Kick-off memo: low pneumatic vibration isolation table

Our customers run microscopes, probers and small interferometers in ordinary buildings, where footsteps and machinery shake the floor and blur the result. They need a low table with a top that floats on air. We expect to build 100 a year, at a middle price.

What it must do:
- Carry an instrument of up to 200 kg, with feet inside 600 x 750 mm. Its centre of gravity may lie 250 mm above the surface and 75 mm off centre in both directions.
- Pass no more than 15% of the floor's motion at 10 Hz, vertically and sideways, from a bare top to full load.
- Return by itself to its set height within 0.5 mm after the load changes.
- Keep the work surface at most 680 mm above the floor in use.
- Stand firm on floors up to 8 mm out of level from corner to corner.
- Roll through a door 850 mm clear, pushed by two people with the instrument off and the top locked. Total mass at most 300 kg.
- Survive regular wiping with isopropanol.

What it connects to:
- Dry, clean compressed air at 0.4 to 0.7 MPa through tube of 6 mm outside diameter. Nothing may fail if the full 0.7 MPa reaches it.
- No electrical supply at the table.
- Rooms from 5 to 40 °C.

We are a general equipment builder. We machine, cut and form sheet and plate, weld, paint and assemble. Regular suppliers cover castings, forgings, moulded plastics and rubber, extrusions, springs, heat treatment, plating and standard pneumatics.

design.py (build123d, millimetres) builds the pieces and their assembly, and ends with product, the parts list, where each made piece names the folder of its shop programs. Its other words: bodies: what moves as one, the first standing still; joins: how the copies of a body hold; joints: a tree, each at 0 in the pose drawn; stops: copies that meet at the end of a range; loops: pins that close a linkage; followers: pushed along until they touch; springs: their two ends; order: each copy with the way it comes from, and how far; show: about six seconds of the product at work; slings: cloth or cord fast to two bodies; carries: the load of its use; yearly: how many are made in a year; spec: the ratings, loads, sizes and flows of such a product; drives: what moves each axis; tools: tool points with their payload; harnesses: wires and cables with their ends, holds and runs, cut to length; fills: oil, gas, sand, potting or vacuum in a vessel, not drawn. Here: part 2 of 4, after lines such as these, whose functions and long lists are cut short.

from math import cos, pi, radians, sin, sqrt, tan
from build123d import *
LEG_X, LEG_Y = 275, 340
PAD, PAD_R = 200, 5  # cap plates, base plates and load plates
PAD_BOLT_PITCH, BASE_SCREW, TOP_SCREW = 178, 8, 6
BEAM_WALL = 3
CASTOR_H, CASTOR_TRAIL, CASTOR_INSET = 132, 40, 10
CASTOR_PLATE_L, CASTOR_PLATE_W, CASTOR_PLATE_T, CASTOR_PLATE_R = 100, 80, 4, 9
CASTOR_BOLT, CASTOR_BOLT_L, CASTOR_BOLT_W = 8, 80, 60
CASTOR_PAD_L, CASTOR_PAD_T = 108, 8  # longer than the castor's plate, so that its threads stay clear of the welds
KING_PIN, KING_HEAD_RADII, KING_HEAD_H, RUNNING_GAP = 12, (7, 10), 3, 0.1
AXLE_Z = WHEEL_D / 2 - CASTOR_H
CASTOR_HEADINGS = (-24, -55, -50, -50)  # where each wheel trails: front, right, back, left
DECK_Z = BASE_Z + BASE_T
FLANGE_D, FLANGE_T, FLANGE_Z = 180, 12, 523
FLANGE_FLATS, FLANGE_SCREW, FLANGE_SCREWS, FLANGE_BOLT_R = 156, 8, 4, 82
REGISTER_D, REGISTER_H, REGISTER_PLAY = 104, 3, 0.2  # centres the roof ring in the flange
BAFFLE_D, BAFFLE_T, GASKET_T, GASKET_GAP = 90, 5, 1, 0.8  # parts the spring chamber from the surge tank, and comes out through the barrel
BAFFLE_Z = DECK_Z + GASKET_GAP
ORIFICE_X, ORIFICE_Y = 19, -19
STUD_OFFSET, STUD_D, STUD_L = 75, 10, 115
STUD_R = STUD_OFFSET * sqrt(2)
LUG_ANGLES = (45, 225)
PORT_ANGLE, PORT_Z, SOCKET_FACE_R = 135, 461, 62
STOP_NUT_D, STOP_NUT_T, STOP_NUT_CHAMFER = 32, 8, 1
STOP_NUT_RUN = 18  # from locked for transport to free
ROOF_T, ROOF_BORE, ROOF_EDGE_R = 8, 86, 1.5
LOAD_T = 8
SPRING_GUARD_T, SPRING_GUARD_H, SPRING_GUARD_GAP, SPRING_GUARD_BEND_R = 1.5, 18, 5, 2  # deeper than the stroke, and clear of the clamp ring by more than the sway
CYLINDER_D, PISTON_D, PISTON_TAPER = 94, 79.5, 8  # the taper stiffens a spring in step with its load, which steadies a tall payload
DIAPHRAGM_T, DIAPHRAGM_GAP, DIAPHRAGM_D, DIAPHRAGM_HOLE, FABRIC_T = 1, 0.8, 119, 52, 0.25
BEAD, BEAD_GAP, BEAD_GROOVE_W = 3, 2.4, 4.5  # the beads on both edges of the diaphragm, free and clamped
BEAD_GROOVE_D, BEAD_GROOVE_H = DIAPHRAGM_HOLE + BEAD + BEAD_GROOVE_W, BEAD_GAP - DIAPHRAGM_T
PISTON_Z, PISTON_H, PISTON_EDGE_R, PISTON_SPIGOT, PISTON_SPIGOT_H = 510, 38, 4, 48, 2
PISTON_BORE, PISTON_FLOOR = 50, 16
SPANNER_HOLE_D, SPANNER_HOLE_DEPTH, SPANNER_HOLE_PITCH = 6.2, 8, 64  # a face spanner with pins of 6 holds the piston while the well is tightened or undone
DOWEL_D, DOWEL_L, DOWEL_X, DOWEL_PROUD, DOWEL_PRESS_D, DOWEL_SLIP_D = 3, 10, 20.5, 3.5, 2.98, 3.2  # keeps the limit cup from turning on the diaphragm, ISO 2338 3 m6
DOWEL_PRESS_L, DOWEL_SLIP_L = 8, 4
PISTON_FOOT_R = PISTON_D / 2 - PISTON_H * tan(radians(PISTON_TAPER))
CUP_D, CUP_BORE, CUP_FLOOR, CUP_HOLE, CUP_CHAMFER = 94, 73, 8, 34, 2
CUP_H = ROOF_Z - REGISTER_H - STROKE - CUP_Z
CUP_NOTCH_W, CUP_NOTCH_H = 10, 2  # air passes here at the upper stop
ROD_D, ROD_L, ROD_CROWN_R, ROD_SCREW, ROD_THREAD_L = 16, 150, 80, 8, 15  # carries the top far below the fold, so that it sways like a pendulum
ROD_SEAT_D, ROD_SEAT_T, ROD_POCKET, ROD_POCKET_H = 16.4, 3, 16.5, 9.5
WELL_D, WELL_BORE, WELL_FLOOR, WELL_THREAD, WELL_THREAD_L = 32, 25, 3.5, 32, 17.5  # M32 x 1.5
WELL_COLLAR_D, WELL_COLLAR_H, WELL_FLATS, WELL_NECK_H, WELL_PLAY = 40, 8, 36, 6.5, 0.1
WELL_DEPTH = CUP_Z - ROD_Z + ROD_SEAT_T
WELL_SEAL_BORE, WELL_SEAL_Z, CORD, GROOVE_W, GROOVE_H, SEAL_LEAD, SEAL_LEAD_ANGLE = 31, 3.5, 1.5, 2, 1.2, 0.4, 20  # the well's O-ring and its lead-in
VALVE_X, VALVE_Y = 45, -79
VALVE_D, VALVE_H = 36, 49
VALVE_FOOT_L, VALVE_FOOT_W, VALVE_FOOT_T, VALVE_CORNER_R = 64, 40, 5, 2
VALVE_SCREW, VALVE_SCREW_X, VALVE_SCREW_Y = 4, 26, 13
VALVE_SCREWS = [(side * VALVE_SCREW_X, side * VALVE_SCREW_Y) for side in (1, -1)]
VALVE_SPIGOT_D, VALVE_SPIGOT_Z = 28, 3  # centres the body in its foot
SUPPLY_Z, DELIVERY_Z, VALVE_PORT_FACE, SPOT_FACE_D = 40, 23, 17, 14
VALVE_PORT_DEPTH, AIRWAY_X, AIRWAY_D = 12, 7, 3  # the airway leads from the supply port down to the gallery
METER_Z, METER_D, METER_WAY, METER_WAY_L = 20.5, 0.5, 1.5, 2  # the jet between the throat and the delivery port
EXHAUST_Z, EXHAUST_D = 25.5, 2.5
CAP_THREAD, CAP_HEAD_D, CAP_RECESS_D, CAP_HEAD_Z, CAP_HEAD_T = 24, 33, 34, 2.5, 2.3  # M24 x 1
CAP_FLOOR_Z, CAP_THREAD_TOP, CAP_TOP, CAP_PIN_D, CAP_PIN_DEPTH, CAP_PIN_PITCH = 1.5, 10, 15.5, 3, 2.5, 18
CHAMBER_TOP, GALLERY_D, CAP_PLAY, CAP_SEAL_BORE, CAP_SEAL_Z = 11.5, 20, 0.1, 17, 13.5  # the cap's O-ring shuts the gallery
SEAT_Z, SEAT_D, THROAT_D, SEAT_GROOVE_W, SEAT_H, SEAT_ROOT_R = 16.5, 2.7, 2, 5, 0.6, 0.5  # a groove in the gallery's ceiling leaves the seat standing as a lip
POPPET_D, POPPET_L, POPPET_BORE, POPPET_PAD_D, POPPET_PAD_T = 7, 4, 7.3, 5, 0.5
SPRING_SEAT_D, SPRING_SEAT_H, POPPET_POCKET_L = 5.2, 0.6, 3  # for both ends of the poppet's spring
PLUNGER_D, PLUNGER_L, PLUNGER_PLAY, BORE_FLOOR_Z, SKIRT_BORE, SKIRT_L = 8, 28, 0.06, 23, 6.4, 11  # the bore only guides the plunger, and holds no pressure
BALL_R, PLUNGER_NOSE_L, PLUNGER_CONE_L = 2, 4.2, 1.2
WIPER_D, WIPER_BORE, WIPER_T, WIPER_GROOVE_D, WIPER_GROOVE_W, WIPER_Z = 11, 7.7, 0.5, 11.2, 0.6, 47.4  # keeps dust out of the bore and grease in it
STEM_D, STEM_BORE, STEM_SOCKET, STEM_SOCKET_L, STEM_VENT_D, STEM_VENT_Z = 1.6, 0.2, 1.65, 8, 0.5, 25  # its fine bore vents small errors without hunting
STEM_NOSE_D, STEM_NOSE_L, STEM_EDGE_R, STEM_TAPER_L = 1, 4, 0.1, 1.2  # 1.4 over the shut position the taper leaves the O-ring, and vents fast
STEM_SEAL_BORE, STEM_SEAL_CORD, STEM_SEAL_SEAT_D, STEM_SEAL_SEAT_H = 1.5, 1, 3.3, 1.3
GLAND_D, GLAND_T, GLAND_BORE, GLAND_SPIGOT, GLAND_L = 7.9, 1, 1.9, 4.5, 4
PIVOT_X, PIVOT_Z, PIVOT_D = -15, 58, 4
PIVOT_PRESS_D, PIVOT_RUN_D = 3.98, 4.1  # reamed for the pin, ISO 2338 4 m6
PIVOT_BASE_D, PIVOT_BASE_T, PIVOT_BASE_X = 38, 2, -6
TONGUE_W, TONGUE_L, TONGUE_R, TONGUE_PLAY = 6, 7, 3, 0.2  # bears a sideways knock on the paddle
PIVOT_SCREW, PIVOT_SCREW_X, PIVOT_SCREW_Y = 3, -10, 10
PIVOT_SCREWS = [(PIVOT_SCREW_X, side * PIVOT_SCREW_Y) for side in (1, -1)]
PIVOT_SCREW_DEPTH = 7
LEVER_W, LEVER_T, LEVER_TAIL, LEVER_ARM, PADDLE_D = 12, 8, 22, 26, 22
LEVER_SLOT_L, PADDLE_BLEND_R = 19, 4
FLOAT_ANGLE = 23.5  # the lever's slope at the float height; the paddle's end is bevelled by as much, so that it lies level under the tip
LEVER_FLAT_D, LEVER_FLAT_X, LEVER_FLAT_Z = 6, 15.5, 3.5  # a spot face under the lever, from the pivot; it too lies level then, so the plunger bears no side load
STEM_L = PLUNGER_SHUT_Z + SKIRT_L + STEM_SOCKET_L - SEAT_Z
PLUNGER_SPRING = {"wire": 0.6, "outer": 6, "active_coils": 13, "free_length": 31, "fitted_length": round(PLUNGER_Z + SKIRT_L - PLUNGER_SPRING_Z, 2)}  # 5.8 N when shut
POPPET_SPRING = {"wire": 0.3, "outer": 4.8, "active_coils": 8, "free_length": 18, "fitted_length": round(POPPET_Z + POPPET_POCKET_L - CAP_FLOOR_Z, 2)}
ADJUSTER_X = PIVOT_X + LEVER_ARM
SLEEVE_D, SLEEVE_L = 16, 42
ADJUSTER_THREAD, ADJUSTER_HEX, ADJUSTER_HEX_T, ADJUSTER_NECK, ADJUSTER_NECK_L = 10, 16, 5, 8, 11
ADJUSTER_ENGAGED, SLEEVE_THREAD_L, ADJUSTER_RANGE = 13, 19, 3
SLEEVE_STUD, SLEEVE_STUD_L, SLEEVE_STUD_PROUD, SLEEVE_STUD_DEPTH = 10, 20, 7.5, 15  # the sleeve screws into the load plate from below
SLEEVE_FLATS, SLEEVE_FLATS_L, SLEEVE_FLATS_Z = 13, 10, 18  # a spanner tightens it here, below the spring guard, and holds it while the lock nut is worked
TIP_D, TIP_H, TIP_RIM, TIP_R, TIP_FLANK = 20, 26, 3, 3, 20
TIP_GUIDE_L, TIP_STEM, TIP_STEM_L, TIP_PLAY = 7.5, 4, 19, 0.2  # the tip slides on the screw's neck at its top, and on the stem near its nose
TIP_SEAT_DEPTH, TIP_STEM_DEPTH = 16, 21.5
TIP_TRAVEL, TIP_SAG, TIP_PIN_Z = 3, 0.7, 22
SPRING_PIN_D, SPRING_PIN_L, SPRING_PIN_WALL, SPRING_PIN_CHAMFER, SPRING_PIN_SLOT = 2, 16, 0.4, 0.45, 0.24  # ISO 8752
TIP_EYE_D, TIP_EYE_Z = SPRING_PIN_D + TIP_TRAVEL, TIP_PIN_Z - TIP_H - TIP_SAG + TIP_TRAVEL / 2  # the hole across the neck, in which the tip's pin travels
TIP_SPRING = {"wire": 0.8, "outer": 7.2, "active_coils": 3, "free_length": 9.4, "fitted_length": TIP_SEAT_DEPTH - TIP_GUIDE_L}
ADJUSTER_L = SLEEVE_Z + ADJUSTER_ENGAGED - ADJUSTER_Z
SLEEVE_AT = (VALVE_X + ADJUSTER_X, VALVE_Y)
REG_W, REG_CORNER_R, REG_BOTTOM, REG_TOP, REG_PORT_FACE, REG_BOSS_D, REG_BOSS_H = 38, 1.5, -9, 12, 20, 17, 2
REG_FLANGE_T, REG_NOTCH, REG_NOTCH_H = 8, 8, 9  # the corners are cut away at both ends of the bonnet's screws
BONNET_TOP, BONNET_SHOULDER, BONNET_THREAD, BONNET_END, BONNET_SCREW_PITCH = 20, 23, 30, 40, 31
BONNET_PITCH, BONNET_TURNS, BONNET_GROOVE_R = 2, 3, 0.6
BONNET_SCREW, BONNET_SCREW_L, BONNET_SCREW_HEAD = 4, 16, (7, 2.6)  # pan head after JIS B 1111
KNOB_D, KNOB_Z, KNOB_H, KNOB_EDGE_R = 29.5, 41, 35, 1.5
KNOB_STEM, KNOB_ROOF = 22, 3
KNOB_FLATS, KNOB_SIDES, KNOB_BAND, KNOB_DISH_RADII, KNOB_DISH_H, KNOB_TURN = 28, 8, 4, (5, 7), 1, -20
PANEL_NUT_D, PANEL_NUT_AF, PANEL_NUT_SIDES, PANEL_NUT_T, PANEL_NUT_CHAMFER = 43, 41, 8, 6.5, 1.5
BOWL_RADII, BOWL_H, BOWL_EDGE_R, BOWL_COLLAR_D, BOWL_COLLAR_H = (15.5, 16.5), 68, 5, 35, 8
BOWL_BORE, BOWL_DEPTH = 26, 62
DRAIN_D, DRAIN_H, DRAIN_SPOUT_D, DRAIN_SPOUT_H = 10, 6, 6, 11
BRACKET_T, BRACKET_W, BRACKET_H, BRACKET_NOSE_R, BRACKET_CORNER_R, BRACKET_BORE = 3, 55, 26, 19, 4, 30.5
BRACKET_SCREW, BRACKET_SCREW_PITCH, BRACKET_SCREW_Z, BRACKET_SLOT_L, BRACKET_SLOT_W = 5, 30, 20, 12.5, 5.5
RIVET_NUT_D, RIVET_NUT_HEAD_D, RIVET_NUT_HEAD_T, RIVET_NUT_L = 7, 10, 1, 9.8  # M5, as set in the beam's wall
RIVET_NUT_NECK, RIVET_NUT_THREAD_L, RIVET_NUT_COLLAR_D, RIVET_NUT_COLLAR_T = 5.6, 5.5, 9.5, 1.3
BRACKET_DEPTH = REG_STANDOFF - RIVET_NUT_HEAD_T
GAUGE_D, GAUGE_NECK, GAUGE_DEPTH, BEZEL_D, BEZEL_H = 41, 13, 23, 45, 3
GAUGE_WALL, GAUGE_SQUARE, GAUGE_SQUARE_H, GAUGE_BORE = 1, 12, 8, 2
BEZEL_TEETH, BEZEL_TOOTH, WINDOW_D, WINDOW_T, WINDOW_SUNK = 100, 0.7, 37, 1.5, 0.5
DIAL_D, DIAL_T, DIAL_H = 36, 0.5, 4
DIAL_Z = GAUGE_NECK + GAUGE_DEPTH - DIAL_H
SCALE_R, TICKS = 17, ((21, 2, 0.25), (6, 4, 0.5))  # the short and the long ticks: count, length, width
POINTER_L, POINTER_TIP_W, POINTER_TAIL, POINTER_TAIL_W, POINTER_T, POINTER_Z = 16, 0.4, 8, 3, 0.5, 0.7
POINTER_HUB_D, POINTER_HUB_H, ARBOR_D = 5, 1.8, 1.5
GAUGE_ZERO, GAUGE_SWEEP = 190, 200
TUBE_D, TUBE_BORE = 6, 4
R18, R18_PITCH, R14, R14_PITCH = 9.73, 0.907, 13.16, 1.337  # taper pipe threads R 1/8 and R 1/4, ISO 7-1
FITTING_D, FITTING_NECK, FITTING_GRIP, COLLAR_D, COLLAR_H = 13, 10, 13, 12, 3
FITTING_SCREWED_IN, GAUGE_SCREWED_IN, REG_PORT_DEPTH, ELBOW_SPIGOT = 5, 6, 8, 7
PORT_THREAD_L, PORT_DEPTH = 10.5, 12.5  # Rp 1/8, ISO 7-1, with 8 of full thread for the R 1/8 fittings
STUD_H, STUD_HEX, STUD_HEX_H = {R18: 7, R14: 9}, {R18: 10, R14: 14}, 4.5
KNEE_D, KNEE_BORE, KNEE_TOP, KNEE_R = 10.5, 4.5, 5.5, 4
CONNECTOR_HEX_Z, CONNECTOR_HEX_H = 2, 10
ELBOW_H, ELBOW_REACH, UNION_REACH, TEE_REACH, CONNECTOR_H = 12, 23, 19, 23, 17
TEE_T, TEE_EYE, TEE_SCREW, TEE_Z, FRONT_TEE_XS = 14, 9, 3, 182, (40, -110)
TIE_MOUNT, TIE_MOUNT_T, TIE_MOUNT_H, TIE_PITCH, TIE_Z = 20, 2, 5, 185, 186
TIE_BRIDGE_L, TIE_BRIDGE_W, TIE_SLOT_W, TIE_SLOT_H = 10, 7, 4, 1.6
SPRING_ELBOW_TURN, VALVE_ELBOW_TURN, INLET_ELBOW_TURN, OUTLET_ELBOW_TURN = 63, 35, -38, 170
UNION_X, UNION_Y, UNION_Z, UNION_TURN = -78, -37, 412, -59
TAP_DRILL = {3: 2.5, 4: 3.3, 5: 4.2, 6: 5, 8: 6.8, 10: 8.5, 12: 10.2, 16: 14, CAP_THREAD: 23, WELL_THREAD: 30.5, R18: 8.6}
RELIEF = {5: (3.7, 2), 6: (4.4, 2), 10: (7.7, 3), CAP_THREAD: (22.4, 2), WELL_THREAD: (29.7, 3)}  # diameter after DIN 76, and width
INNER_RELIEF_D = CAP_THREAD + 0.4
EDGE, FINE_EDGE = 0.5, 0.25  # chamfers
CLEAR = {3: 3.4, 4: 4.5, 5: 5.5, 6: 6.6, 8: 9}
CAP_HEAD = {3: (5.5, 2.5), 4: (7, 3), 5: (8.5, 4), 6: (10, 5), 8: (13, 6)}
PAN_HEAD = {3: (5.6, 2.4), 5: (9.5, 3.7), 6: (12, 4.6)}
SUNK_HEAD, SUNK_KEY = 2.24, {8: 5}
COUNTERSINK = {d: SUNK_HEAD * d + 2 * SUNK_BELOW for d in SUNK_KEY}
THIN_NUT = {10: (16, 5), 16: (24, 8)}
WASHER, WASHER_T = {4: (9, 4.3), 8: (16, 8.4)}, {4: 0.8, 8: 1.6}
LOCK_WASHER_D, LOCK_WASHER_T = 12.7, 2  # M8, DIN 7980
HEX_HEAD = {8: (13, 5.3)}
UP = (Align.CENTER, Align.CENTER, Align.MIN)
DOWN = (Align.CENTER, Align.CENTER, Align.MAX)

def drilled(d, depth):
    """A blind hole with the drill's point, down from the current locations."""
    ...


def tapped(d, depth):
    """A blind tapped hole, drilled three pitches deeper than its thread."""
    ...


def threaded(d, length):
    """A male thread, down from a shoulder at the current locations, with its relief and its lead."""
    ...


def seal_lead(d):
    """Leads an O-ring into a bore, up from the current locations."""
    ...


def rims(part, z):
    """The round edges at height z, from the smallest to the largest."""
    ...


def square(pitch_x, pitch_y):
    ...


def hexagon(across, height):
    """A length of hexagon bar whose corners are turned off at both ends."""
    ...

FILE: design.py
def make_piston():
    """Its origin is its underside, whose groove takes the diaphragm's inner bead."""
    with BuildPart() as piston:
        Cone(PISTON_FOOT_R, PISTON_D / 2, PISTON_H, align=UP)
        fillet(rims(piston, 0), PISTON_EDGE_R)
        Cylinder((PISTON_SPIGOT - REGISTER_PLAY) / 2, PISTON_SPIGOT_H, align=DOWN)  # centres the limit cup and sets the bead's squeeze
        with Locations((0, 0, PISTON_H)):
            CounterBoreHole(WELL_THREAD / 2, PISTON_BORE / 2, PISTON_H - PISTON_FLOOR)
        chamfer(rims(piston, PISTON_H) + rims(piston, -PISTON_SPIGOT_H)[-1:], EDGE)
        with BuildSketch():
            Circle(BEAD_GROOVE_D / 2)
            Circle(BEAD_GROOVE_D / 2 - BEAD_GROOVE_W, mode=Mode.SUBTRACT)
        extrude(amount=BEAD_GROOVE_H, mode=Mode.SUBTRACT)
        with Locations((0, 0, PISTON_H)), GridLocations(SPANNER_HOLE_PITCH, 0, 2, 1):
            drilled(SPANNER_HOLE_D, SPANNER_HOLE_DEPTH)
        with Locations(Location((DOWEL_X, 0, -PISTON_SPIGOT_H), (180, 0, 0))):
            drilled(DOWEL_PRESS_D, DOWEL_PRESS_L)
    return piston.part


def make_piston_well():
    """A hollow bolt that draws the limit cup onto the piston; the load rod stands on its floor, in damping oil. Its origin is the collar's face."""
    top = WELL_NECK_H + WELL_THREAD_L
    with BuildPart() as well:
        Cylinder(WELL_D / 2, WELL_DEPTH + WELL_FLOOR, align=DOWN)
        Cylinder(WELL_COLLAR_D / 2, WELL_COLLAR_H, align=DOWN)
        Cylinder((CUP_HOLE - WELL_PLAY) / 2, WELL_NECK_H, align=UP)
        chamfer(rims(well, -WELL_DEPTH - WELL_FLOOR) + rims(well, -WELL_COLLAR_H)[-1:] + rims(well, WELL_NECK_H), EDGE)
        with Locations(Location((0, 0, WELL_NECK_H), (180, 0, 0))):
            threaded(WELL_THREAD, WELL_THREAD_L)
        with BuildSketch(Plane.XY.offset(WELL_SEAL_Z)):
            Circle(CUP_HOLE / 2)
            Circle(CUP_HOLE / 2 - GROOVE_H, mode=Mode.SUBTRACT)
        extrude(amount=GROOVE_W / 2, both=True, mode=Mode.SUBTRACT)
        with Locations((0, 0, top)):  # the drill's cone leads the rod into its pocket
            drilled(WELL_BORE, top + WELL_DEPTH - ROD_POCKET_H)
        Cylinder(ROD_POCKET / 2, WELL_DEPTH, align=DOWN, mode=Mode.SUBTRACT)
        Box(2 * WELL_COLLAR_D, WELL_FLATS, 2 * ROD_L, mode=Mode.INTERSECT)
    return well.part


def make_rod_seat():
    with BuildPart() as seat:
        Cylinder(ROD_SEAT_D / 2, ROD_SEAT_T, align=DOWN)
        chamfer(seat.edges().filter_by(GeomType.CIRCLE), EDGE)
    return seat.part


def make_load_rod():
    """Its origin is the middle of its hardened crown, which rolls on the seat."""
    with BuildPart() as rod:
        Sphere(ROD_CROWN_R, align=UP)
        with Locations((0, 0, ROD_L)):
            Cylinder(ROD_D, ROD_L - ROD_CROWN_R, align=DOWN)
        Cylinder(ROD_D / 2, ROD_L, align=UP, mode=Mode.INTERSECT)
        chamfer(rims(rod, ROD_L), FINE_EDGE)
        with Locations((0, 0, ROD_L)):
            tapped(ROD_SCREW, ROD_THREAD_L)
    return rod.part


def make_limit_cup():
    """Clamps the diaphragm to the piston; its rim meets the roof ring at the end of the stroke."""
    with BuildPart() as cup:
        Cylinder(CUP_D / 2, CUP_H, align=UP)
        chamfer(rims(cup, 0), CUP_CHAMFER)
        with Locations((0, 0, CUP_FLOOR)):
            Cylinder(CUP_BORE / 2, CUP_H, align=UP, mode=Mode.SUBTRACT)
        fillet(rims(cup, CUP_FLOOR), PISTON_EDGE_R + DIAPHRAGM_T)
        fillet(rims(cup, CUP_H)[0], ROOF_EDGE_R)
        chamfer(rims(cup, CUP_H)[-1], EDGE)
        with Locations((0, 0, CUP_FLOOR + DIAPHRAGM_T)):
            Cylinder(PISTON_SPIGOT / 2, PISTON_SPIGOT_H, align=DOWN, mode=Mode.SUBTRACT)
            with Locations((DOWEL_X, 0, -PISTON_SPIGOT_H)):
                drilled(DOWEL_SLIP_D, DOWEL_SLIP_L)
        with Locations((0, 0, CUP_H)), PolarLocations(0, 2, 0, 180):
            Box(2 * CUP_D, CUP_NOTCH_W, CUP_NOTCH_H, align=DOWN, mode=Mode.SUBTRACT)
        Hole(CUP_HOLE / 2)
        seal_lead(CUP_HOLE)
    return cup.part


def disc(d, bore, t):
    with BuildPart() as part:
        with BuildSketch():
            Circle(d / 2)
            Circle(bore / 2, mode=Mode.SUBTRACT)
        extrude(amount=t)
    return part.part


def make_load_plate():
    """Every plate has the hole for a height adjuster."""
    with BuildPart() as plate:
        with BuildSketch():
            RectangleRounded(PAD, PAD, PAD_R)
        extrude(amount=LOAD_T)
        with GridLocations(PAD_BOLT_PITCH, PAD_BOLT_PITCH, 2, 2):
            Hole(CLEAR[TOP_SCREW] / 2)
        with PolarLocations(STUD_R, 2, LUG_ANGLES[0]):
            Hole(STUD_D / 2)
        with Locations(SLEEVE_AT):
            Hole(SLEEVE_STUD / 2)
        with Locations((0, 0, LOAD_T)):
            CounterSinkHole(CLEAR[ROD_SCREW] / 2, COUNTERSINK[ROD_SCREW] / 2, counter_sink_angle=90)
    return plate.part


def make_spring_guard():
    """A folded band that keeps fingers out of the gap over the clamp ring. Its origin is the load plate's underside."""
    with BuildPart() as guard:
        for t, mode in ((SPRING_GUARD_T, Mode.ADD), (0, Mode.SUBTRACT)):
            room = 2 * (SPRING_GUARD_GAP + t)
            with BuildSketch() as outline:
                Rectangle(FLANGE_D + room, FLANGE_D + room)
                Rectangle(FLANGE_FLATS + room, FLANGE_FLATS + room, rotation=45, mode=Mode.INTERSECT)
                fillet(outline.vertices(), SPRING_GUARD_BEND_R + t)
            extrude(amount=-SPRING_GUARD_H, mode=mode)
    return guard.part


def make_stop_nut():
    """Its rim is knurled, and drawn smooth"""
    with BuildPart() as nut:
        Cylinder(STOP_NUT_D / 2, STOP_NUT_T, align=DOWN)
        chamfer(nut.edges().filter_by(GeomType.CIRCLE), STOP_NUT_CHAMFER)
        Hole(STUD_D / 2)
    return nut.part


# ---------------------------------------------------------------- levelling valve


def make_valve_foot():
    with BuildPart() as foot:
        with BuildSketch():
            RectangleRounded(VALVE_FOOT_L, VALVE_FOOT_W, VALVE_CORNER_R)
        extrude(amount=VALVE_FOOT_T)
        Hole(VALVE_SPIGOT_D / 2)
        Cylinder(CAP_RECESS_D / 2, CAP_HEAD_Z, align=UP, mode=Mode.SUBTRACT)
        with Locations(*VALVE_SCREWS):
            Hole(CLEAR[VALVE_SCREW] / 2)
    return foot.part


def make_valve_body():
    """Supply air fills the gallery under the seat. The throat over the seat leads to the delivery port, and the plunger's bore is open to the outside."""
    with BuildPart() as body:
        with Locations((0, 0, VALVE_H)):
            Cylinder(VALVE_D / 2, VALVE_H - VALVE_FOOT_T, align=DOWN)
            Cylinder((VALVE_SPIGOT_D - REGISTER_PLAY) / 2, VALVE_H - VALVE_SPIGOT_Z, align=DOWN)
        chamfer(rims(body, VALVE_H) + rims(body, VALVE_FOOT_T)[-1:], EDGE)
        for d, top in ((CAP_THREAD, CHAMBER_TOP), (GALLERY_D, SEAT_Z), (THROAT_D, BORE_FLOOR_Z)):
            Cylinder(d / 2, top, align=UP, mode=Mode.SUBTRACT)
        with Locations((0, 0, CHAMBER_TOP)):
            Cylinder(INNER_RELIEF_D / 2, RELIEF[CAP_THREAD][1], align=DOWN, mode=Mode.SUBTRACT)
            seal_lead(GALLERY_D)
        with BuildSketch(Plane.XY.offset(SEAT_Z)):
            Circle(SEAT_D / 2 + SEAT_GROOVE_W)
            Circle(SEAT_D / 2, mode=Mode.SUBTRACT)
        extrude(amount=SEAT_H, mode=Mode.SUBTRACT)
        fillet(rims(body, SEAT_Z + SEAT_H), SEAT_ROOT_R)
        with Locations((0, 0, BORE_FLOOR_Z)):
            Cylinder(PLUNGER_D / 2, VALVE_H, align=UP, mode=Mode.SUBTRACT)
            Cylinder(STEM_SEAL_SEAT_D / 2, STEM_SEAL_SEAT_H, align=DOWN, mode=Mode.SUBTRACT)
        chamfer(rims(body, VALVE_H)[0], FINE_EDGE)
        with Locations((0, 0, WIPER_Z)):
            Cylinder(WIPER_GROOVE_D / 2, WIPER_GROOVE_W, align=UP, mode=Mode.SUBTRACT)
        for way, z in ((1, SUPPLY_Z), (-1, DELIVERY_Z)):  # ports Rp 1/8, ISO 7-1, spot-faced
            with Locations(Location((way * VALVE_PORT_FACE, 0, z), (0, way * 90, 0))):
                Cylinder(SPOT_FACE_D / 2, VALVE_D, align=UP, mode=Mode.SUBTRACT)
                Cylinder(R18 / 2, PORT_THREAD_L, align=DOWN, mode=Mode.SUBTRACT)
                Cylinder(TAP_DRILL[R18] / 2, VALVE_PORT_DEPTH, align=DOWN, mode=Mode.SUBTRACT)
        with Locations((AIRWAY_X, 0, 0)):
            Cylinder(AIRWAY_D / 2, SUPPLY_Z, align=UP, mode=Mode.SUBTRACT)
        with Locations(Location((VALVE_PORT_DEPTH - VALVE_PORT_FACE, 0, METER_Z), (0, -90, 0))):
            drilled(METER_WAY, METER_WAY_L)
            Cylinder(METER_D / 2, VALVE_PORT_FACE - VALVE_PORT_DEPTH, align=DOWN, mode=Mode.SUBTRACT)
        with Locations(Location((0, 0, EXHAUST_Z), (-90, 0, 0))):
            Cylinder(EXHAUST_D / 2, VALVE_D, align=UP, mode=Mode.SUBTRACT)
        with Locations((0, 0, VALVE_H)), Locations(*PIVOT_SCREWS):
            tapped(PIVOT_SCREW, PIVOT_SCREW_DEPTH)
    return body.part


def make_valve_cap():
    """Shuts the gallery, guides the poppet and draws the body onto its foot."""
    underside = CAP_HEAD_Z - CAP_HEAD_T
    with BuildPart() as cap:
        with Locations((0, 0, CAP_HEAD_Z)):
            Cylinder(CAP_HEAD_D / 2, CAP_HEAD_T, align=DOWN)
        chamfer(rims(cap, underside), EDGE)
        with Locations(Location((0, 0, CAP_HEAD_Z), (180, 0, 0))):
            threaded(CAP_THREAD, CAP_THREAD_TOP - CAP_HEAD_Z)
        with Locations((0, 0, CAP_TOP)):
            Cylinder((GALLERY_D - CAP_PLAY) / 2, CAP_TOP - CAP_THREAD_TOP, align=DOWN)
            CounterBoreHole(SPRING_SEAT_D / 2, POPPET_BORE / 2, CAP_TOP - CAP_FLOOR_Z - SPRING_SEAT_H, CAP_TOP - CAP_FLOOR_Z)
        chamfer(rims(cap, CAP_TOP), FINE_EDGE)
        with BuildSketch(Plane.XY.offset(CAP_SEAL_Z)):
            Circle(GALLERY_D / 2)
            Circle(GALLERY_D / 2 - GROOVE_H, mode=Mode.SUBTRACT)
        extrude(amount=GROOVE_W / 2, both=True, mode=Mode.SUBTRACT)
        with Locations(Location((0, 0, underside), (180, 0, 0))), GridLocations(CAP_PIN_PITCH, 0, 2, 1):  # for a pin spanner
            drilled(CAP_PIN_D, CAP_PIN_DEPTH)
    return cap.part


def make_valve_plunger():
    """A thimble over its spring, which carries the stem. Its origin is the mouth of its skirt."""
    r, shoulder = (PLUNGER_D - PLUNGER_PLAY) / 2, PLUNGER_L - PLUNGER_NOSE_L
    with BuildPart() as plunger:
        Cylinder(r, shoulder, align=UP)
        with Locations((0, 0, shoulder)):
            Cone(r, BALL_R, PLUNGER_CONE_L, align=UP)
        Cylinder(BALL_R, PLUNGER_L - BALL_R, align=UP)
        with Locations((0, 0, PLUNGER_L - BALL_R)):
            Sphere(BALL_R, arc_size1=0, align=UP)
        with Locations(Rot(180, 0, 0)):
            CounterBoreHole(STEM_SOCKET / 2, SKIRT_BORE / 2, SKIRT_L, SKIRT_L + STEM_SOCKET_L)
        chamfer(rims(plunger, 0), FINE_EDGE)
    return plunger.part


def make_valve_stem():
    """A tube whose nose pushes the poppet off its seat. When the nose lifts off the poppet's pad, the air spring vents through it"""
    with BuildPart() as stem:
        Cylinder(STEM_NOSE_D / 2, STEM_NOSE_L, align=UP)
        with Locations((0, 0, STEM_NOSE_L)):
            Cone(STEM_NOSE_D / 2, STEM_D / 2, STEM_TAPER_L, align=UP)
        with Locations((0, 0, STEM_L)):
            Cylinder(STEM_D / 2, STEM_L - STEM_NOSE_L - STEM_TAPER_L, align=DOWN)
        fillet(rims(stem, 0), STEM_EDGE_R)
        Hole(STEM_BORE / 2)
        with Locations(Location((0, 0, STEM_VENT_Z), (-90, 0, 0))):
            Cylinder(STEM_VENT_D / 2, STEM_D, mode=Mode.SUBTRACT)
    return stem.part


def make_stem_gland():
    """Seats the plunger's spring, which holds it down over the stem's O-ring"""
    with BuildPart() as gland:
        Cylinder(GLAND_D / 2, GLAND_T, align=UP)
        Cylinder(GLAND_SPIGOT / 2, GLAND_L, align=UP)
        chamfer(rims(gland, 0) + rims(gland, GLAND_L), FINE_EDGE)
        Hole(GLAND_BORE / 2)
    return gland.part


def make_plunger_wiper():
    """As cut; the plunger stretches it."""
    return disc(WIPER_D, WIPER_BORE, WIPER_T)


def make_poppet():
    """Its spring and the supply's pressure hold its pad on the seat"""
    with BuildPart() as poppet:
        Cylinder(POPPET_D / 2, POPPET_L, align=UP)
        chamfer(poppet.edges().filter_by(GeomType.CIRCLE), FINE_EDGE)
        Cylinder(SPRING_SEAT_D / 2, POPPET_POCKET_L, align=UP, mode=Mode.SUBTRACT)
    return poppet.part


def make_poppet_pad():
    """Nitrile of 80 Shore A. At the float height it shuts both the seat and the stem"""
    with BuildPart() as pad:
        Cylinder(POPPET_PAD_D / 2, POPPET_PAD_T, align=UP)
    return pad.part


def coil(spring):
    """The room that its coils take"""
    return disc(spring["outer"], spring["outer"] - 2 * spring["wire"], spring["fitted_length"])


def make_plunger_spring():
    return coil(PLUNGER_SPRING)


def make_poppet_spring():
    return coil(POPPET_SPRING)


def make_tip_spring():
    return coil(TIP_SPRING)


def make_pivot_block():
    """Its origin is the middle of the valve's top."""
    pin = PIVOT_Z - VALVE_H
    with BuildPart() as block:
        with BuildSketch() as base:
            Circle(PIVOT_BASE_D / 2)
            split(bisect_by=Plane.YZ.offset(PIVOT_BASE_X), keep=Keep.BOTTOM)
            fillet(base.vertices().group_by(Axis.X)[-1], VALVE_CORNER_R)
            with Locations(*PIVOT_SCREWS):
                Circle(CLEAR[PIVOT_SCREW] / 2, mode=Mode.SUBTRACT)
        extrude(amount=PIVOT_BASE_T)
        with BuildSketch(Plane.XZ) as tongue:
            with Locations((PIVOT_X, 0)):
                Rectangle(TONGUE_L, pin + TONGUE_L / 2, align=(Align.CENTER, Align.MIN))
            fillet(tongue.vertices().group_by(Axis.Y)[-1], TONGUE_R)
            with Locations((PIVOT_X, pin)):
                Circle(PIVOT_PRESS_D / 2, mode=Mode.SUBTRACT)
        extrude(amount=(TONGUE_W - TONGUE_PLAY) / 2, both=True)
    return block.part


def make_valve_lever():
    with BuildPart() as lever:
        with BuildSketch() as plan:
            with Locations(((LEVER_ARM - LEVER_TAIL) / 2, 0)):
                RectangleRounded(LEVER_ARM + LEVER_TAIL, LEVER_W, VALVE_CORNER_R)
            with Locations((LEVER_ARM, 0)):
                Circle(PADDLE_D / 2)
            fillet(plan.vertices().filter_by_position(Axis.X, 0, LEVER_ARM), PADDLE_BLEND_R)
            SlotOverall(LEVER_SLOT_L, TONGUE_W, mode=Mode.SUBTRACT)
        extrude(amount=LEVER_T / 2, both=True)
        split(bisect_by=Plane(Location((LEVER_ARM, 0, LEVER_T / 2), (0, FLOAT_ANGLE, 0))), keep=Keep.BOTTOM)
        with Locations(Rot(0, FLOAT_ANGLE, 0)), Locations((LEVER_FLAT_X, 0, LEVER_FLAT_Z)):
            Cylinder(LEVER_FLAT_D / 2, LEVER_T, align=DOWN, mode=Mode.SUBTRACT)
        with Locations(Plane.XZ):
            Hole(PIVOT_RUN_D / 2)
    return lever.part


def make_adjuster_sleeve():
    with BuildPart() as sleeve:
        Cylinder(SLEEVE_D / 2, SLEEVE_L, align=UP)
        chamfer(sleeve.edges().filter_by(GeomType.CIRCLE), EDGE)
        Hole(TAP_DRILL[ADJUSTER_THREAD] / 2)
        Cylinder(ADJUSTER_THREAD / 2, SLEEVE_THREAD_L, align=UP, mode=Mode.SUBTRACT)
        with Locations((0, 0, SLEEVE_L)):
            Cylinder(SLEEVE_STUD / 2, SLEEVE_STUD_DEPTH, align=DOWN, mode=Mode.SUBTRACT)
        with Locations((0, 0, SLEEVE_FLATS_Z)), GridLocations(SLEEVE_FLATS + SLEEVE_D, 0, 2, 1):
            Box(SLEEVE_D, SLEEVE_D, SLEEVE_FLATS_L, mode=Mode.SUBTRACT)
    return sleeve.part


def make_adjuster_screw():
    """Its origin lies where the neck enters the tip. The tip's spring stands against the neck's end, round the stem."""
    collar, collar_top = hexagon(ADJUSTER_HEX, ADJUSTER_HEX_T), ADJUSTER_NECK_L + ADJUSTER_HEX_T
    with BuildPart() as screw:
        Cylinder(ADJUSTER_NECK / 2, ADJUSTER_NECK_L, align=UP)
        Cylinder(ADJUSTER_NECK / 2, TIP_GUIDE_L, align=DOWN)
        Cylinder(TIP_STEM / 2, TIP_STEM_L, align=DOWN)
        chamfer(rims(screw, -TIP_STEM_L) + rims(screw, -TIP_GUIDE_L)[-1:], FINE_EDGE)
        with Locations(Location((0, 0, TIP_EYE_Z), (90, 0, 0))):
            Hole(TIP_EYE_D / 2)
        with Locations((0, 0, ADJUSTER_NECK_L)):
            add(collar)
        with Locations(Location((0, 0, collar_top), (180, 0, 0))):
            threaded(ADJUSTER_THREAD, ADJUSTER_L - collar_top)
    return screw.part


def make_adjuster_tip():
    """It slides on the screw, captive by its pin, and bears on it through its spring, which keeps the valve's stiffness from the top."""
    with BuildPart() as tip:
        with BuildSketch(Plane.XZ):
            with BuildLine():
                nose = CenterArc((0, TIP_R), TIP_R, 270, 90 - TIP_FLANK)
                Polyline(nose @ 1, (TIP_D / 2, TIP_H - TIP_RIM), (TIP_D / 2, TIP_H), (0, TIP_H), (0, 0))
            make_face()
        revolve(axis=Axis.Z)
        with Locations((0, 0, TIP_H)):
            CounterBoreHole((TIP_STEM + TIP_PLAY) / 2, (ADJUSTER_NECK + TIP_PLAY) / 2, TIP_SEAT_DEPTH, TIP_STEM_DEPTH)
        with Locations(Location((0, 0, TIP_PIN_Z), (90, 0, 0))):
            Hole(SPRING_PIN_D / 2)
    return tip.part


# ---------------------------------------------------------------- filter regulator


def make_regulator_bracket():
    """Its origin is the underside of the shelf, on the regulator's axis."""
    with BuildPart() as bracket:
        with BuildSketch(Plane.YZ) as section:
            Polygon((-BRACKET_NOSE_R, 0), (BRACKET_DEPTH, 0), (BRACKET_DEPTH, BRACKET_H), (BRACKET_DEPTH - BRACKET_T, BRACKET_H),
                    (BRACKET_DEPTH - BRACKET_T, BRACKET_T), (-BRACKET_NOSE_R, BRACKET_T), align=None)
            fillet(section.vertices().sort_by_distance((BRACKET_DEPTH - BRACKET_T, BRACKET_T, 0))[0], BRACKET_T)
            fillet(section.vertices().sort_by_distance((BRACKET_DEPTH, 0, 0))[0], 2 * BRACKET_T)
        extrude(amount=BRACKET_W / 2, both=True)
        fillet(bracket.edges().filter_by(Axis.Y).group_by(Axis.Z)[-1], BRACKET_CORNER_R)
        with BuildSketch():
            Circle(BRACKET_NOSE_R)
            Polygon((0, 0), (BRACKET_NOSE_R, 0), (BRACKET_W / 2, BRACKET_DEPTH - 3 * BRACKET_T), (BRACKET_W / 2, BRACKET_DEPTH), (0, BRACKET_DEPTH), align=None)
            mirror(about=Plane.YZ)
            Circle(BRACKET_BORE / 2, mode=Mode.SUBTRACT)
        extrude(amount=BRACKET_H, mode=Mode.INTERSECT)
        with BuildSketch(Plane.XZ):
            with Locations((0, BRACKET_SCREW_Z)), GridLocations(BRACKET_SCREW_PITCH + BRACKET_SLOT_L - BRACKET_SLOT_W, 0, 2, 1):
                SlotOverall(BRACKET_SLOT_L, BRACKET_SLOT_W)
        extrude(amount=-BRACKET_DEPTH, mode=Mode.SUBTRACT)
    return bracket.part


def make_regulator_body():
    with BuildPart() as body:
        with BuildSketch(Plane.XY.offset(REG_BOTTOM)):
            RectangleRounded(REG_W, REG_W, REG_CORNER_R)
        extrude(amount=REG_TOP - REG_BOTTOM)
        with BuildSketch(Plane.XY.offset(REG_TOP - REG_FLANGE_T)):
            with GridLocations(REG_W, REG_W, 2, 2):
                RectangleRounded(2 * REG_NOTCH, 2 * REG_NOTCH, REG_NOTCH / 2)
        extrude(amount=-REG_NOTCH_H, mode=Mode.SUBTRACT)
        for turn, thread in (((0, 90, 0), R14), ((0, -90, 0), R14), ((90, 0, 0), R18)):  # outlet, inlet, gauge
            with Locations(Rot(*turn)), Locations((0, 0, REG_PORT_FACE)):
                Cylinder(REG_BOSS_D / 2, REG_BOSS_H, align=DOWN)
                Cylinder(thread / 2, REG_PORT_DEPTH, align=DOWN, mode=Mode.SUBTRACT)
                Cylinder((TUBE_BORE if thread == R14 else GAUGE_BORE) / 2, REG_PORT_FACE, align=DOWN, mode=Mode.SUBTRACT)
        with Locations((0, 0, REG_TOP)), GridLocations(BONNET_SCREW_PITCH, BONNET_SCREW_PITCH, 2, 2):
            Cylinder(BONNET_SCREW / 2, REG_FLANGE_T, align=DOWN, mode=Mode.SUBTRACT)
    return body.part

def make_regulator_bonnet():
    with BuildPart() as bonnet:
        with BuildSketch(Plane.XY.offset(REG_TOP)):
            RectangleRounded(REG_W, REG_W, REG_CORNER_R)
            with GridLocations(BONNET_SCREW_PITCH, BONNET_SCREW_PITCH, 2, 2):
                Circle(CLEAR[BONNET_SCREW] / 2, mode=Mode.SUBTRACT)
        extrude(amount=BONNET_SHOULDER - REG_TOP)
        with BuildSketch(Plane.XY.offset(BONNET_TOP)):
            with GridLocations(REG_W, REG_W, 2, 2):
                RectangleRounded(2 * REG_NOTCH, 2 * REG_NOTCH, REG_NOTCH / 2)
        extrude(amount=BONNET_SHOULDER - BONNET_TOP, mode=Mode.SUBTRACT)
        with Locations((0, 0, BONNET_TOP)):
            Cylinder(BONNET_THREAD / 2, BONNET_END - BONNET_TOP, align=UP)
            Cylinder(KNOB_STEM / 2, KNOB_Z + KNOB_H - KNOB_ROOF - BONNET_TOP, align=UP)
        with Locations(*[(0, 0, BONNET_END - BONNET_PITCH * (k + 1)) for k in range(BONNET_TURNS)]):  # the turns of thread over the nut
            Torus(BONNET_THREAD / 2, BONNET_GROOVE_R, mode=Mode.SUBTRACT)
    return bonnet.part


def make_regulator_knob():
    with BuildPart() as knob:
        Cylinder(KNOB_D / 2, KNOB_H, align=UP)
        fillet(knob.edges().group_by(Axis.Z)[-1], KNOB_EDGE_R)
        with BuildSketch(Plane.XY.offset(KNOB_BAND)):
            Circle(KNOB_D)
            RegularPolygon(KNOB_FLATS / 2, KNOB_SIDES, major_radius=False, rotation=180 / KNOB_SIDES, mode=Mode.SUBTRACT)
        extrude(amount=KNOB_H, mode=Mode.SUBTRACT)
        with Locations((0, 0, KNOB_H)):
            Cone(*KNOB_DISH_RADII, KNOB_DISH_H, align=DOWN, mode=Mode.SUBTRACT)
        Cylinder(KNOB_STEM / 2 + RUNNING_GAP, KNOB_H - KNOB_ROOF, align=UP, mode=Mode.SUBTRACT)
    return knob.part


def make_panel_nut():
    with BuildPart() as nut:
        Cylinder(PANEL_NUT_D / 2, PANEL_NUT_T, align=UP)
        chamfer(nut.edges().group_by(Axis.Z)[-1], PANEL_NUT_CHAMFER)
        with BuildSketch():
            RegularPolygon(PANEL_NUT_AF / 2, PANEL_NUT_SIDES, major_radius=False, rotation=180 / PANEL_NUT_SIDES)
        extrude(amount=PANEL_NUT_T, mode=Mode.INTERSECT)
        Hole(BONNET_THREAD / 2)
    return nut.part


def make_filter_bowl():
    with BuildPart() as bowl:
        Cone(*BOWL_RADII, BOWL_H, align=DOWN)
        fillet(bowl.edges().group_by(Axis.Z)[0], BOWL_EDGE_R)
        Cylinder(BOWL_COLLAR_D / 2, BOWL_COLLAR_H, align=DOWN)
        Cylinder(BOWL_BORE / 2, BOWL_DEPTH, align=DOWN, mode=Mode.SUBTRACT)
        with Locations((0, 0, -BOWL_H)):  # drain cock
            Cylinder(DRAIN_D / 2, DRAIN_H, align=DOWN)
            Cylinder(DRAIN_SPOUT_D / 2, DRAIN_SPOUT_H, align=DOWN)
    return bowl.part


def make_gauge_stem():
    with BuildPart() as stem:
        with Locations((0, 0, GAUGE_NECK)):
            Box(GAUGE_SQUARE, GAUGE_SQUARE, GAUGE_SQUARE_H, align=DOWN)
            Cylinder(R18 / 2, GAUGE_NECK + GAUGE_SCREWED_IN, align=DOWN)
        Cylinder(GAUGE_BORE / 2, GAUGE_SCREWED_IN, align=DOWN, mode=Mode.SUBTRACT)
    return stem.part


def make_gauge_case():
    with BuildPart() as case:
        with Locations((0, 0, GAUGE_NECK)):
            Cylinder(GAUGE_D / 2, GAUGE_DEPTH, align=UP)
        fillet(case.edges().group_by(Axis.Z)[0], 2 * GAUGE_WALL)
        with Locations((0, 0, DIAL_Z)):
            Cylinder(GAUGE_D / 2 - GAUGE_WALL, GAUGE_DEPTH, align=UP, mode=Mode.SUBTRACT)
    return case.part


def make_gauge_dial():
    with BuildPart() as dial:
        Cylinder(GAUGE_D / 2 - GAUGE_WALL, DIAL_H, align=UP)
        with Locations((0, 0, DIAL_T)):
            Cone(DIAL_D / 2, WINDOW_D / 2, DIAL_H - DIAL_T, align=UP, mode=Mode.SUBTRACT)
        with BuildSketch():
            for count, length, width in TICKS:
                with PolarLocations(SCALE_R - length / 2, count, GAUGE_ZERO - GAUGE_SWEEP, GAUGE_SWEEP, endpoint=True):
                    Rectangle(length, width)
        extrude(amount=DIAL_T, mode=Mode.SUBTRACT)
        Cylinder(ARBOR_D / 2, POINTER_Z + POINTER_HUB_H, align=UP)
    return dial.part


def make_gauge_pointer():
    with BuildPart() as pointer:
        with BuildSketch():
            Polygon((-POINTER_TAIL, 0), (POINTER_L, 0), (POINTER_L, POINTER_TIP_W / 2), (-POINTER_TAIL, POINTER_TAIL_W / 2), align=None)
            mirror(about=Plane.XZ)
        extrude(amount=POINTER_T)
        Cylinder(POINTER_HUB_D / 2, POINTER_HUB_H, align=UP)
        Hole((ARBOR_D + RUNNING_GAP) / 2)
    return pointer.part


def make_gauge_cover():
    """A clear window with a knurled rim."""
    with BuildPart() as cover:
        with BuildSketch():
            Circle(BEZEL_D / 2)
            with PolarLocations(BEZEL_D / 2, BEZEL_TEETH):
                Rectangle(BEZEL_TOOTH, BEZEL_TOOTH, rotation=45, mode=Mode.SUBTRACT)
        extrude(amount=BEZEL_H)
        Cylinder(GAUGE_D / 2, BEZEL_H - WINDOW_T, align=UP, mode=Mode.SUBTRACT)
        with Locations((0, 0, BEZEL_H)):
            Cylinder(WINDOW_D / 2, WINDOW_SUNK, align=DOWN, mode=Mode.SUBTRACT)
    return cover.part


# ---------------------------------------------------------------- push-in fittings


def tube_grip(reach):
    """The barrel and release collar of a push-in fitting, which end at reach along z of the current locations."""
    Cylinder(FITTING_NECK / 2, reach, align=UP)
    with Locations((0, 0, reach)):
        Cylinder(COLLAR_D / 2, COLLAR_H / 2, align=DOWN)
    with Locations((0, 0, reach - COLLAR_H)):
        Cylinder(FITTING_D / 2, FITTING_GRIP, align=DOWN)


def tube_bore(reach):
    Cylinder(TUBE_BORE / 2, reach, align=UP, mode=Mode.SUBTRACT)
    with Locations((0, 0, reach)):
        Cylinder(TUBE_D / 2 + RUNNING_GAP, FITTING_GRIP + 2, align=DOWN, mode=Mode.SUBTRACT)


def make_elbow():
    """Its origin is the knee; the tube goes in from +x."""
    with BuildPart() as elbow:
        with Locations((0, 0, -ELBOW_H)):
            Cylinder(KNEE_D / 2, ELBOW_H + KNEE_TOP, align=UP)
        fillet(elbow.edges().group_by(Axis.Z)[-1], KNEE_R)
        with Locations(Rot(0, 90, 0)):
            tube_grip(ELBOW_REACH)
            tube_bore(ELBOW_REACH)
        with Locations((0, 0, -ELBOW_H)):
            Cylinder(KNEE_BORE / 2, ELBOW_H + KNEE_BORE / 2, align=UP, mode=Mode.SUBTRACT)
            Cylinder(ELBOW_SPIGOT / 2, ELBOW_SPIGOT, align=UP, mode=Mode.SUBTRACT)
    return elbow.part


def make_elbow_stud(thread=R18):
    with BuildPart() as stud:
        with Locations((0, 0, STUD_H[thread])):
            Cylinder(thread / 2, STUD_H[thread] + FITTING_SCREWED_IN, align=DOWN)
            Cylinder(ELBOW_SPIGOT / 2, ELBOW_SPIGOT, align=UP)
        chamfer(stud.edges().group_by(Axis.Z)[0], EDGE)
        with BuildSketch(Plane.XY.offset(STUD_H[thread])):
            RegularPolygon(STUD_HEX[thread] / 2, 6, major_radius=False)
        extrude(amount=-STUD_HEX_H)
        Hole(TUBE_BORE / 2)
    return stud.part


def make_connector():
    with BuildPart() as body:
        with Locations((0, 0, CONNECTOR_H)):
            Cylinder(R18 / 2, CONNECTOR_H + FITTING_SCREWED_IN, align=DOWN)
            Cylinder(COLLAR_D / 2 - RUNNING_GAP, CONNECTOR_H - CONNECTOR_HEX_Z, align=DOWN)
        chamfer(body.edges().group_by(Axis.Z)[0], EDGE)
        with BuildSketch(Plane.XY.offset(CONNECTOR_HEX_Z)):
            RegularPolygon(COLLAR_D / 2, 6, major_radius=False)
        extrude(amount=CONNECTOR_HEX_H)
        Hole(TUBE_BORE / 2)
        tube_bore(CONNECTOR_H + COLLAR_H)
        with Locations((0, 0, CONNECTOR_H)):
            Cylinder(FITTING_NECK / 2, COLLAR_H, align=DOWN, mode=Mode.SUBTRACT)
    return body.part


def make_connector_collar():
    with BuildPart() as collar:
        Cylinder(FITTING_NECK / 2, 2 * COLLAR_H, align=DOWN)
        Cylinder(COLLAR_D / 2, COLLAR_H / 2, align=DOWN)
        Hole(TUBE_D / 2 + RUNNING_GAP)
    return collar.part


def make_union():
    with BuildPart() as union:
        with Locations(Rot(0, 90, 0), Rot(0, -90, 0)):
            tube_grip(UNION_REACH)
            tube_bore(UNION_REACH)
    return union.part


def make_tee():
    """The run lies along x, the branch along +y; the eye takes an M3 screw along z."""
    with BuildPart() as tee:
        with Locations(Rot(0, 90, 0), Rot(0, -90, 0), Rot(-90, 0, 0)):
            tube_grip(TEE_REACH)
        with BuildSketch():
            with Locations((0, -TEE_EYE / 2)):
                SlotCenterToCenter(TEE_EYE, FITTING_NECK + 1, rotation=90)
        extrude(amount=TEE_T / 2, both=True)
        with Locations(Rot(0, 90, 0), Rot(0, -90, 0), Rot(-90, 0, 0)):
            tube_bore(TEE_REACH)
        Cylinder(TUBE_BORE / 2 + 1, TUBE_BORE + 1, mode=Mode.SUBTRACT)
        with Locations((0, -TEE_EYE)):
            Hole(CLEAR[TEE_SCREW] / 2)
    return tee.part


def make_tie_mount():
    with BuildPart() as mount:
        with BuildSketch():
            RectangleRounded(TIE_MOUNT, TIE_MOUNT, TIE_MOUNT_T)
        extrude(amount=TIE_MOUNT_T)
        Box(TIE_BRIDGE_L, TIE_BRIDGE_W, TIE_MOUNT_H, align=UP)
        with Locations((0, 0, TIE_MOUNT_T)):
            Box(TIE_SLOT_W, TIE_MOUNT, TIE_SLOT_H, align=UP, mode=Mode.SUBTRACT)
    return mount.part


# ---------------------------------------------------------------- standard parts


def make_cap_screw(d, length):
    head, key = CAP_HEAD[d]
    with BuildPart() as screw:
        Cylinder(head / 2, d, align=UP)
        Cylinder(d / 2, length, align=DOWN)
        chamfer(screw.edges().group_by(Axis.Z)[0] + screw.edges().group_by(Axis.Z)[-1], d / 10)
        with BuildSketch(Plane.XY.offset(d)):
            RegularPolygon(key / 2, 6, major_radius=False)
        extrude(amount=-0.55 * d, mode=Mode.SUBTRACT)
    return screw.part


def make_pan_screw(d, length, head_size=None):
    head, high = head_size or PAN_HEAD[d]
    with BuildPart() as screw:
        Cylinder(head / 2, high, align=UP)
        fillet(screw.edges().group_by(Axis.Z)[-1], 0.7 * high)
        Cylinder(d / 2, length, align=DOWN)
        chamfer(screw.edges().group_by(Axis.Z)[0], d / 10)
        with Locations((0, 0, high)), PolarLocations(0, 2, 0, 180):
            Box(0.8 * d, 0.2 * d, 0.6 * high, align=DOWN, mode=Mode.SUBTRACT)
    return screw.part


def make_sunk_screw(d, length):
    with BuildPart() as screw:
        Cone(d / 2, SUNK_HEAD * d / 2, (SUNK_HEAD - 1) * d / 2, align=DOWN)
        Cylinder(d / 2, length, align=DOWN)
        chamfer(screw.edges().group_by(Axis.Z)[0], d / 10)
        with BuildSketch():
            RegularPolygon(SUNK_KEY[d] / 2, 6, major_radius=False)
        extrude(amount=-0.44 * d, mode=Mode.SUBTRACT)
    return screw.part


def make_castor_bolt():
    across, high = HEX_HEAD[CASTOR_BOLT]
    with BuildPart() as bolt:
        with BuildSketch():
            RegularPolygon(across / 2, 6, major_radius=False)
        extrude(amount=high)
        Cylinder(CASTOR_BOLT / 2, CASTOR_PLATE_T + CASTOR_PAD_T, align=DOWN)
        chamfer(bolt.edges().group_by(Axis.Z)[0], 0.6)
    return bolt.part


def make_thin_nut(d):
    across, high = THIN_NUT[d]
    with BuildPart() as nut:
        with BuildSketch():
            RegularPolygon(across / 2, 6, major_radius=False)
            Circle(d / 2, mode=Mode.SUBTRACT)
        extrude(amount=high)
    return nut.part


def make_rivet_nut():
    with BuildPart() as nut:
        Cylinder(RIVET_NUT_HEAD_D / 2, RIVET_NUT_HEAD_T, align=UP)
        Cylinder(RIVET_NUT_D / 2, RIVET_NUT_L, align=DOWN)
        with Locations((0, 0, -BEAM_WALL)):
            Cylinder(RIVET_NUT_COLLAR_D / 2, RIVET_NUT_COLLAR_T, align=DOWN)
        Hole(BRACKET_SCREW / 2)
        with Locations((0, 0, RIVET_NUT_THREAD_L - RIVET_NUT_L)):
            Cylinder(RIVET_NUT_NECK / 2, RIVET_NUT_L, align=UP, mode=Mode.SUBTRACT)
    return nut.part


def make_washer(d):
    return disc(*WASHER[d], WASHER_T[d])


def make_lock_washer():
    """Pressed flat."""
    with BuildPart() as washer:
        Cylinder(LOCK_WASHER_D / 2, LOCK_WASHER_T, align=UP)
        Hole(LOCK_WASHER_D / 2 - LOCK_WASHER_T)
        with Locations(Location((LOCK_WASHER_D / 2, 0, LOCK_WASHER_T / 2), (30, 0, 0))):
            Box(LOCK_WASHER_D / 2, 0.35, 4 * LOCK_WASHER_T, mode=Mode.SUBTRACT)
    return washer.part


def make_stud(d, length):
    with BuildPart() as stud:
        Cylinder(d / 2, length, align=DOWN)
        chamfer(stud.edges().filter_by(GeomType.CIRCLE), 0.6)
    return stud.part


def make_dowel_pin(d, length):
    with BuildPart() as pin:
        Cylinder(d / 2, length, align=UP)
        chamfer(pin.edges().filter_by(GeomType.CIRCLE), d / 10)
    return pin.part


def make_spring_pin():
    with BuildPart() as pin:
        with Locations((0, 0, -SPRING_PIN_L / 2)):
            Cylinder(SPRING_PIN_D / 2, SPRING_PIN_L)
            chamfer(pin.edges().filter_by(GeomType.CIRCLE), SPRING_PIN_CHAMFER, SPRING_PIN_WALL / 2)
            Cylinder(SPRING_PIN_D / 2 - SPRING_PIN_WALL, SPRING_PIN_L, mode=Mode.SUBTRACT)
        with Locations((0, -SPRING_PIN_D / 2, -SPRING_PIN_L / 2)):
            Box(SPRING_PIN_SLOT, SPRING_PIN_D, SPRING_PIN_L, mode=Mode.SUBTRACT)
    return pin.part


def make_o_ring(bore, cord):
    with BuildPart() as ring:
        Torus((bore + cord) / 2, cord / 2)
    return ring.part


# ---------------------------------------------------------------- places

FLIP = Rot(180, 0, 0)
TO_X, TO_MINUS_X, TO_MINUS_Y = Rot(0, 90, 0), Rot(0, -90, 0), Rot(90, 0, 0)


def at_z(z):
    return Pos(0, 0, z)


def knee(port, thread, turn):
    """An elbow's body on its stud, turned to aim the tube."""
    return port * at_z(STUD_H[thread] + ELBOW_H) * Rot(0, 0, turn)


def on_wall(x, y, z, inward):
    """On the inner face of a beam: x runs along the beam, y up, z off the face."""
    return Plane((x, y, z), x_dir=Vector(0, 0, 1).cross(Vector(inward)), z_dir=inward).location


# The four corners are one unit, turned by quarters: front right, back right, back left, front left.
CORNERS = [Pos(x, y, 0) * Rot(0, 0, 90 * k) for k, (x, y) in enumerate(square(2 * LEG_X, 2 * LEG_Y))]
VALVE_CORNERS = (1, 4, 3)  # the valve at the back left feeds both rear springs
VALVES = [CORNERS[c - 1] * Pos(VALVE_X, VALVE_Y, DECK_Z) for c in VALVE_CORNERS]
ADJUSTERS = [valve * Pos(ADJUSTER_X, 0, -DECK_Z) for valve in VALVES]
STUDS = [corner * Rot(0, 0, angle) * Pos(STUD_R, 0, 0) for corner in CORNERS for angle in LUG_ANGLES]
NUT_DROPS = [0, STOP_NUT_RUN, 0, 0, 0, 0, 0, 0]
PAD_BOLTS = [corner * Pos(x, y, 0) for corner in CORNERS for x, y in square(PAD_BOLT_PITCH, PAD_BOLT_PITCH)]
ORIFICES = [corner * Pos(ORIFICE_X, ORIFICE_Y, BAFFLE_Z + BAFFLE_T) for corner in CORNERS]
SOCKETS = [corner * Rot(0, 0, PORT_ANGLE) * Pos(SOCKET_FACE_R, 0, PORT_Z) * TO_X for corner in CORNERS]
SUPPLY_PORTS = [valve * Pos(VALVE_PORT_FACE, 0, SUPPLY_Z) * TO_X for valve in VALVES]
DELIVERY_PORTS = [valve * Pos(-VALVE_PORT_FACE, 0, DELIVERY_Z) * TO_MINUS_X for valve in VALVES]
ELBOWS = [knee(port, R18, way * SPRING_ELBOW_TURN) for port, way in zip(SOCKETS, (1, 1, -1, 1))] + [knee(port, R18, VALVE_ELBOW_TURN) for port in SUPPLY_PORTS]
UNIONS = [CORNERS[c - 1] * Pos(UNION_X, UNION_Y, UNION_Z) * Rot(0, 0, UNION_TURN) for c in VALVE_CORNERS[:2]]  # they hang in their tubes

CASTOR_X, CASTOR_Y = LEG_X - CASTOR_INSET, LEG_Y - CASTOR_INSET
CASTOR_SPOTS = [Pos(x, y, CASTOR_H) for x, y in ((0, -CASTOR_Y), (CASTOR_X, 0), (0, CASTOR_Y), (-CASTOR_X, 0))]
CASTORS = [spot * Rot(0, 0, 90 * k) for k, spot in enumerate(CASTOR_SPOTS)]
FORKS = [spot * Rot(0, 0, heading + 180) for spot, heading in zip(CASTOR_SPOTS, CASTOR_HEADINGS)]
WHEELS = [fork * Pos(-CASTOR_TRAIL, 0, AXLE_Z) * TO_MINUS_Y for fork in FORKS]
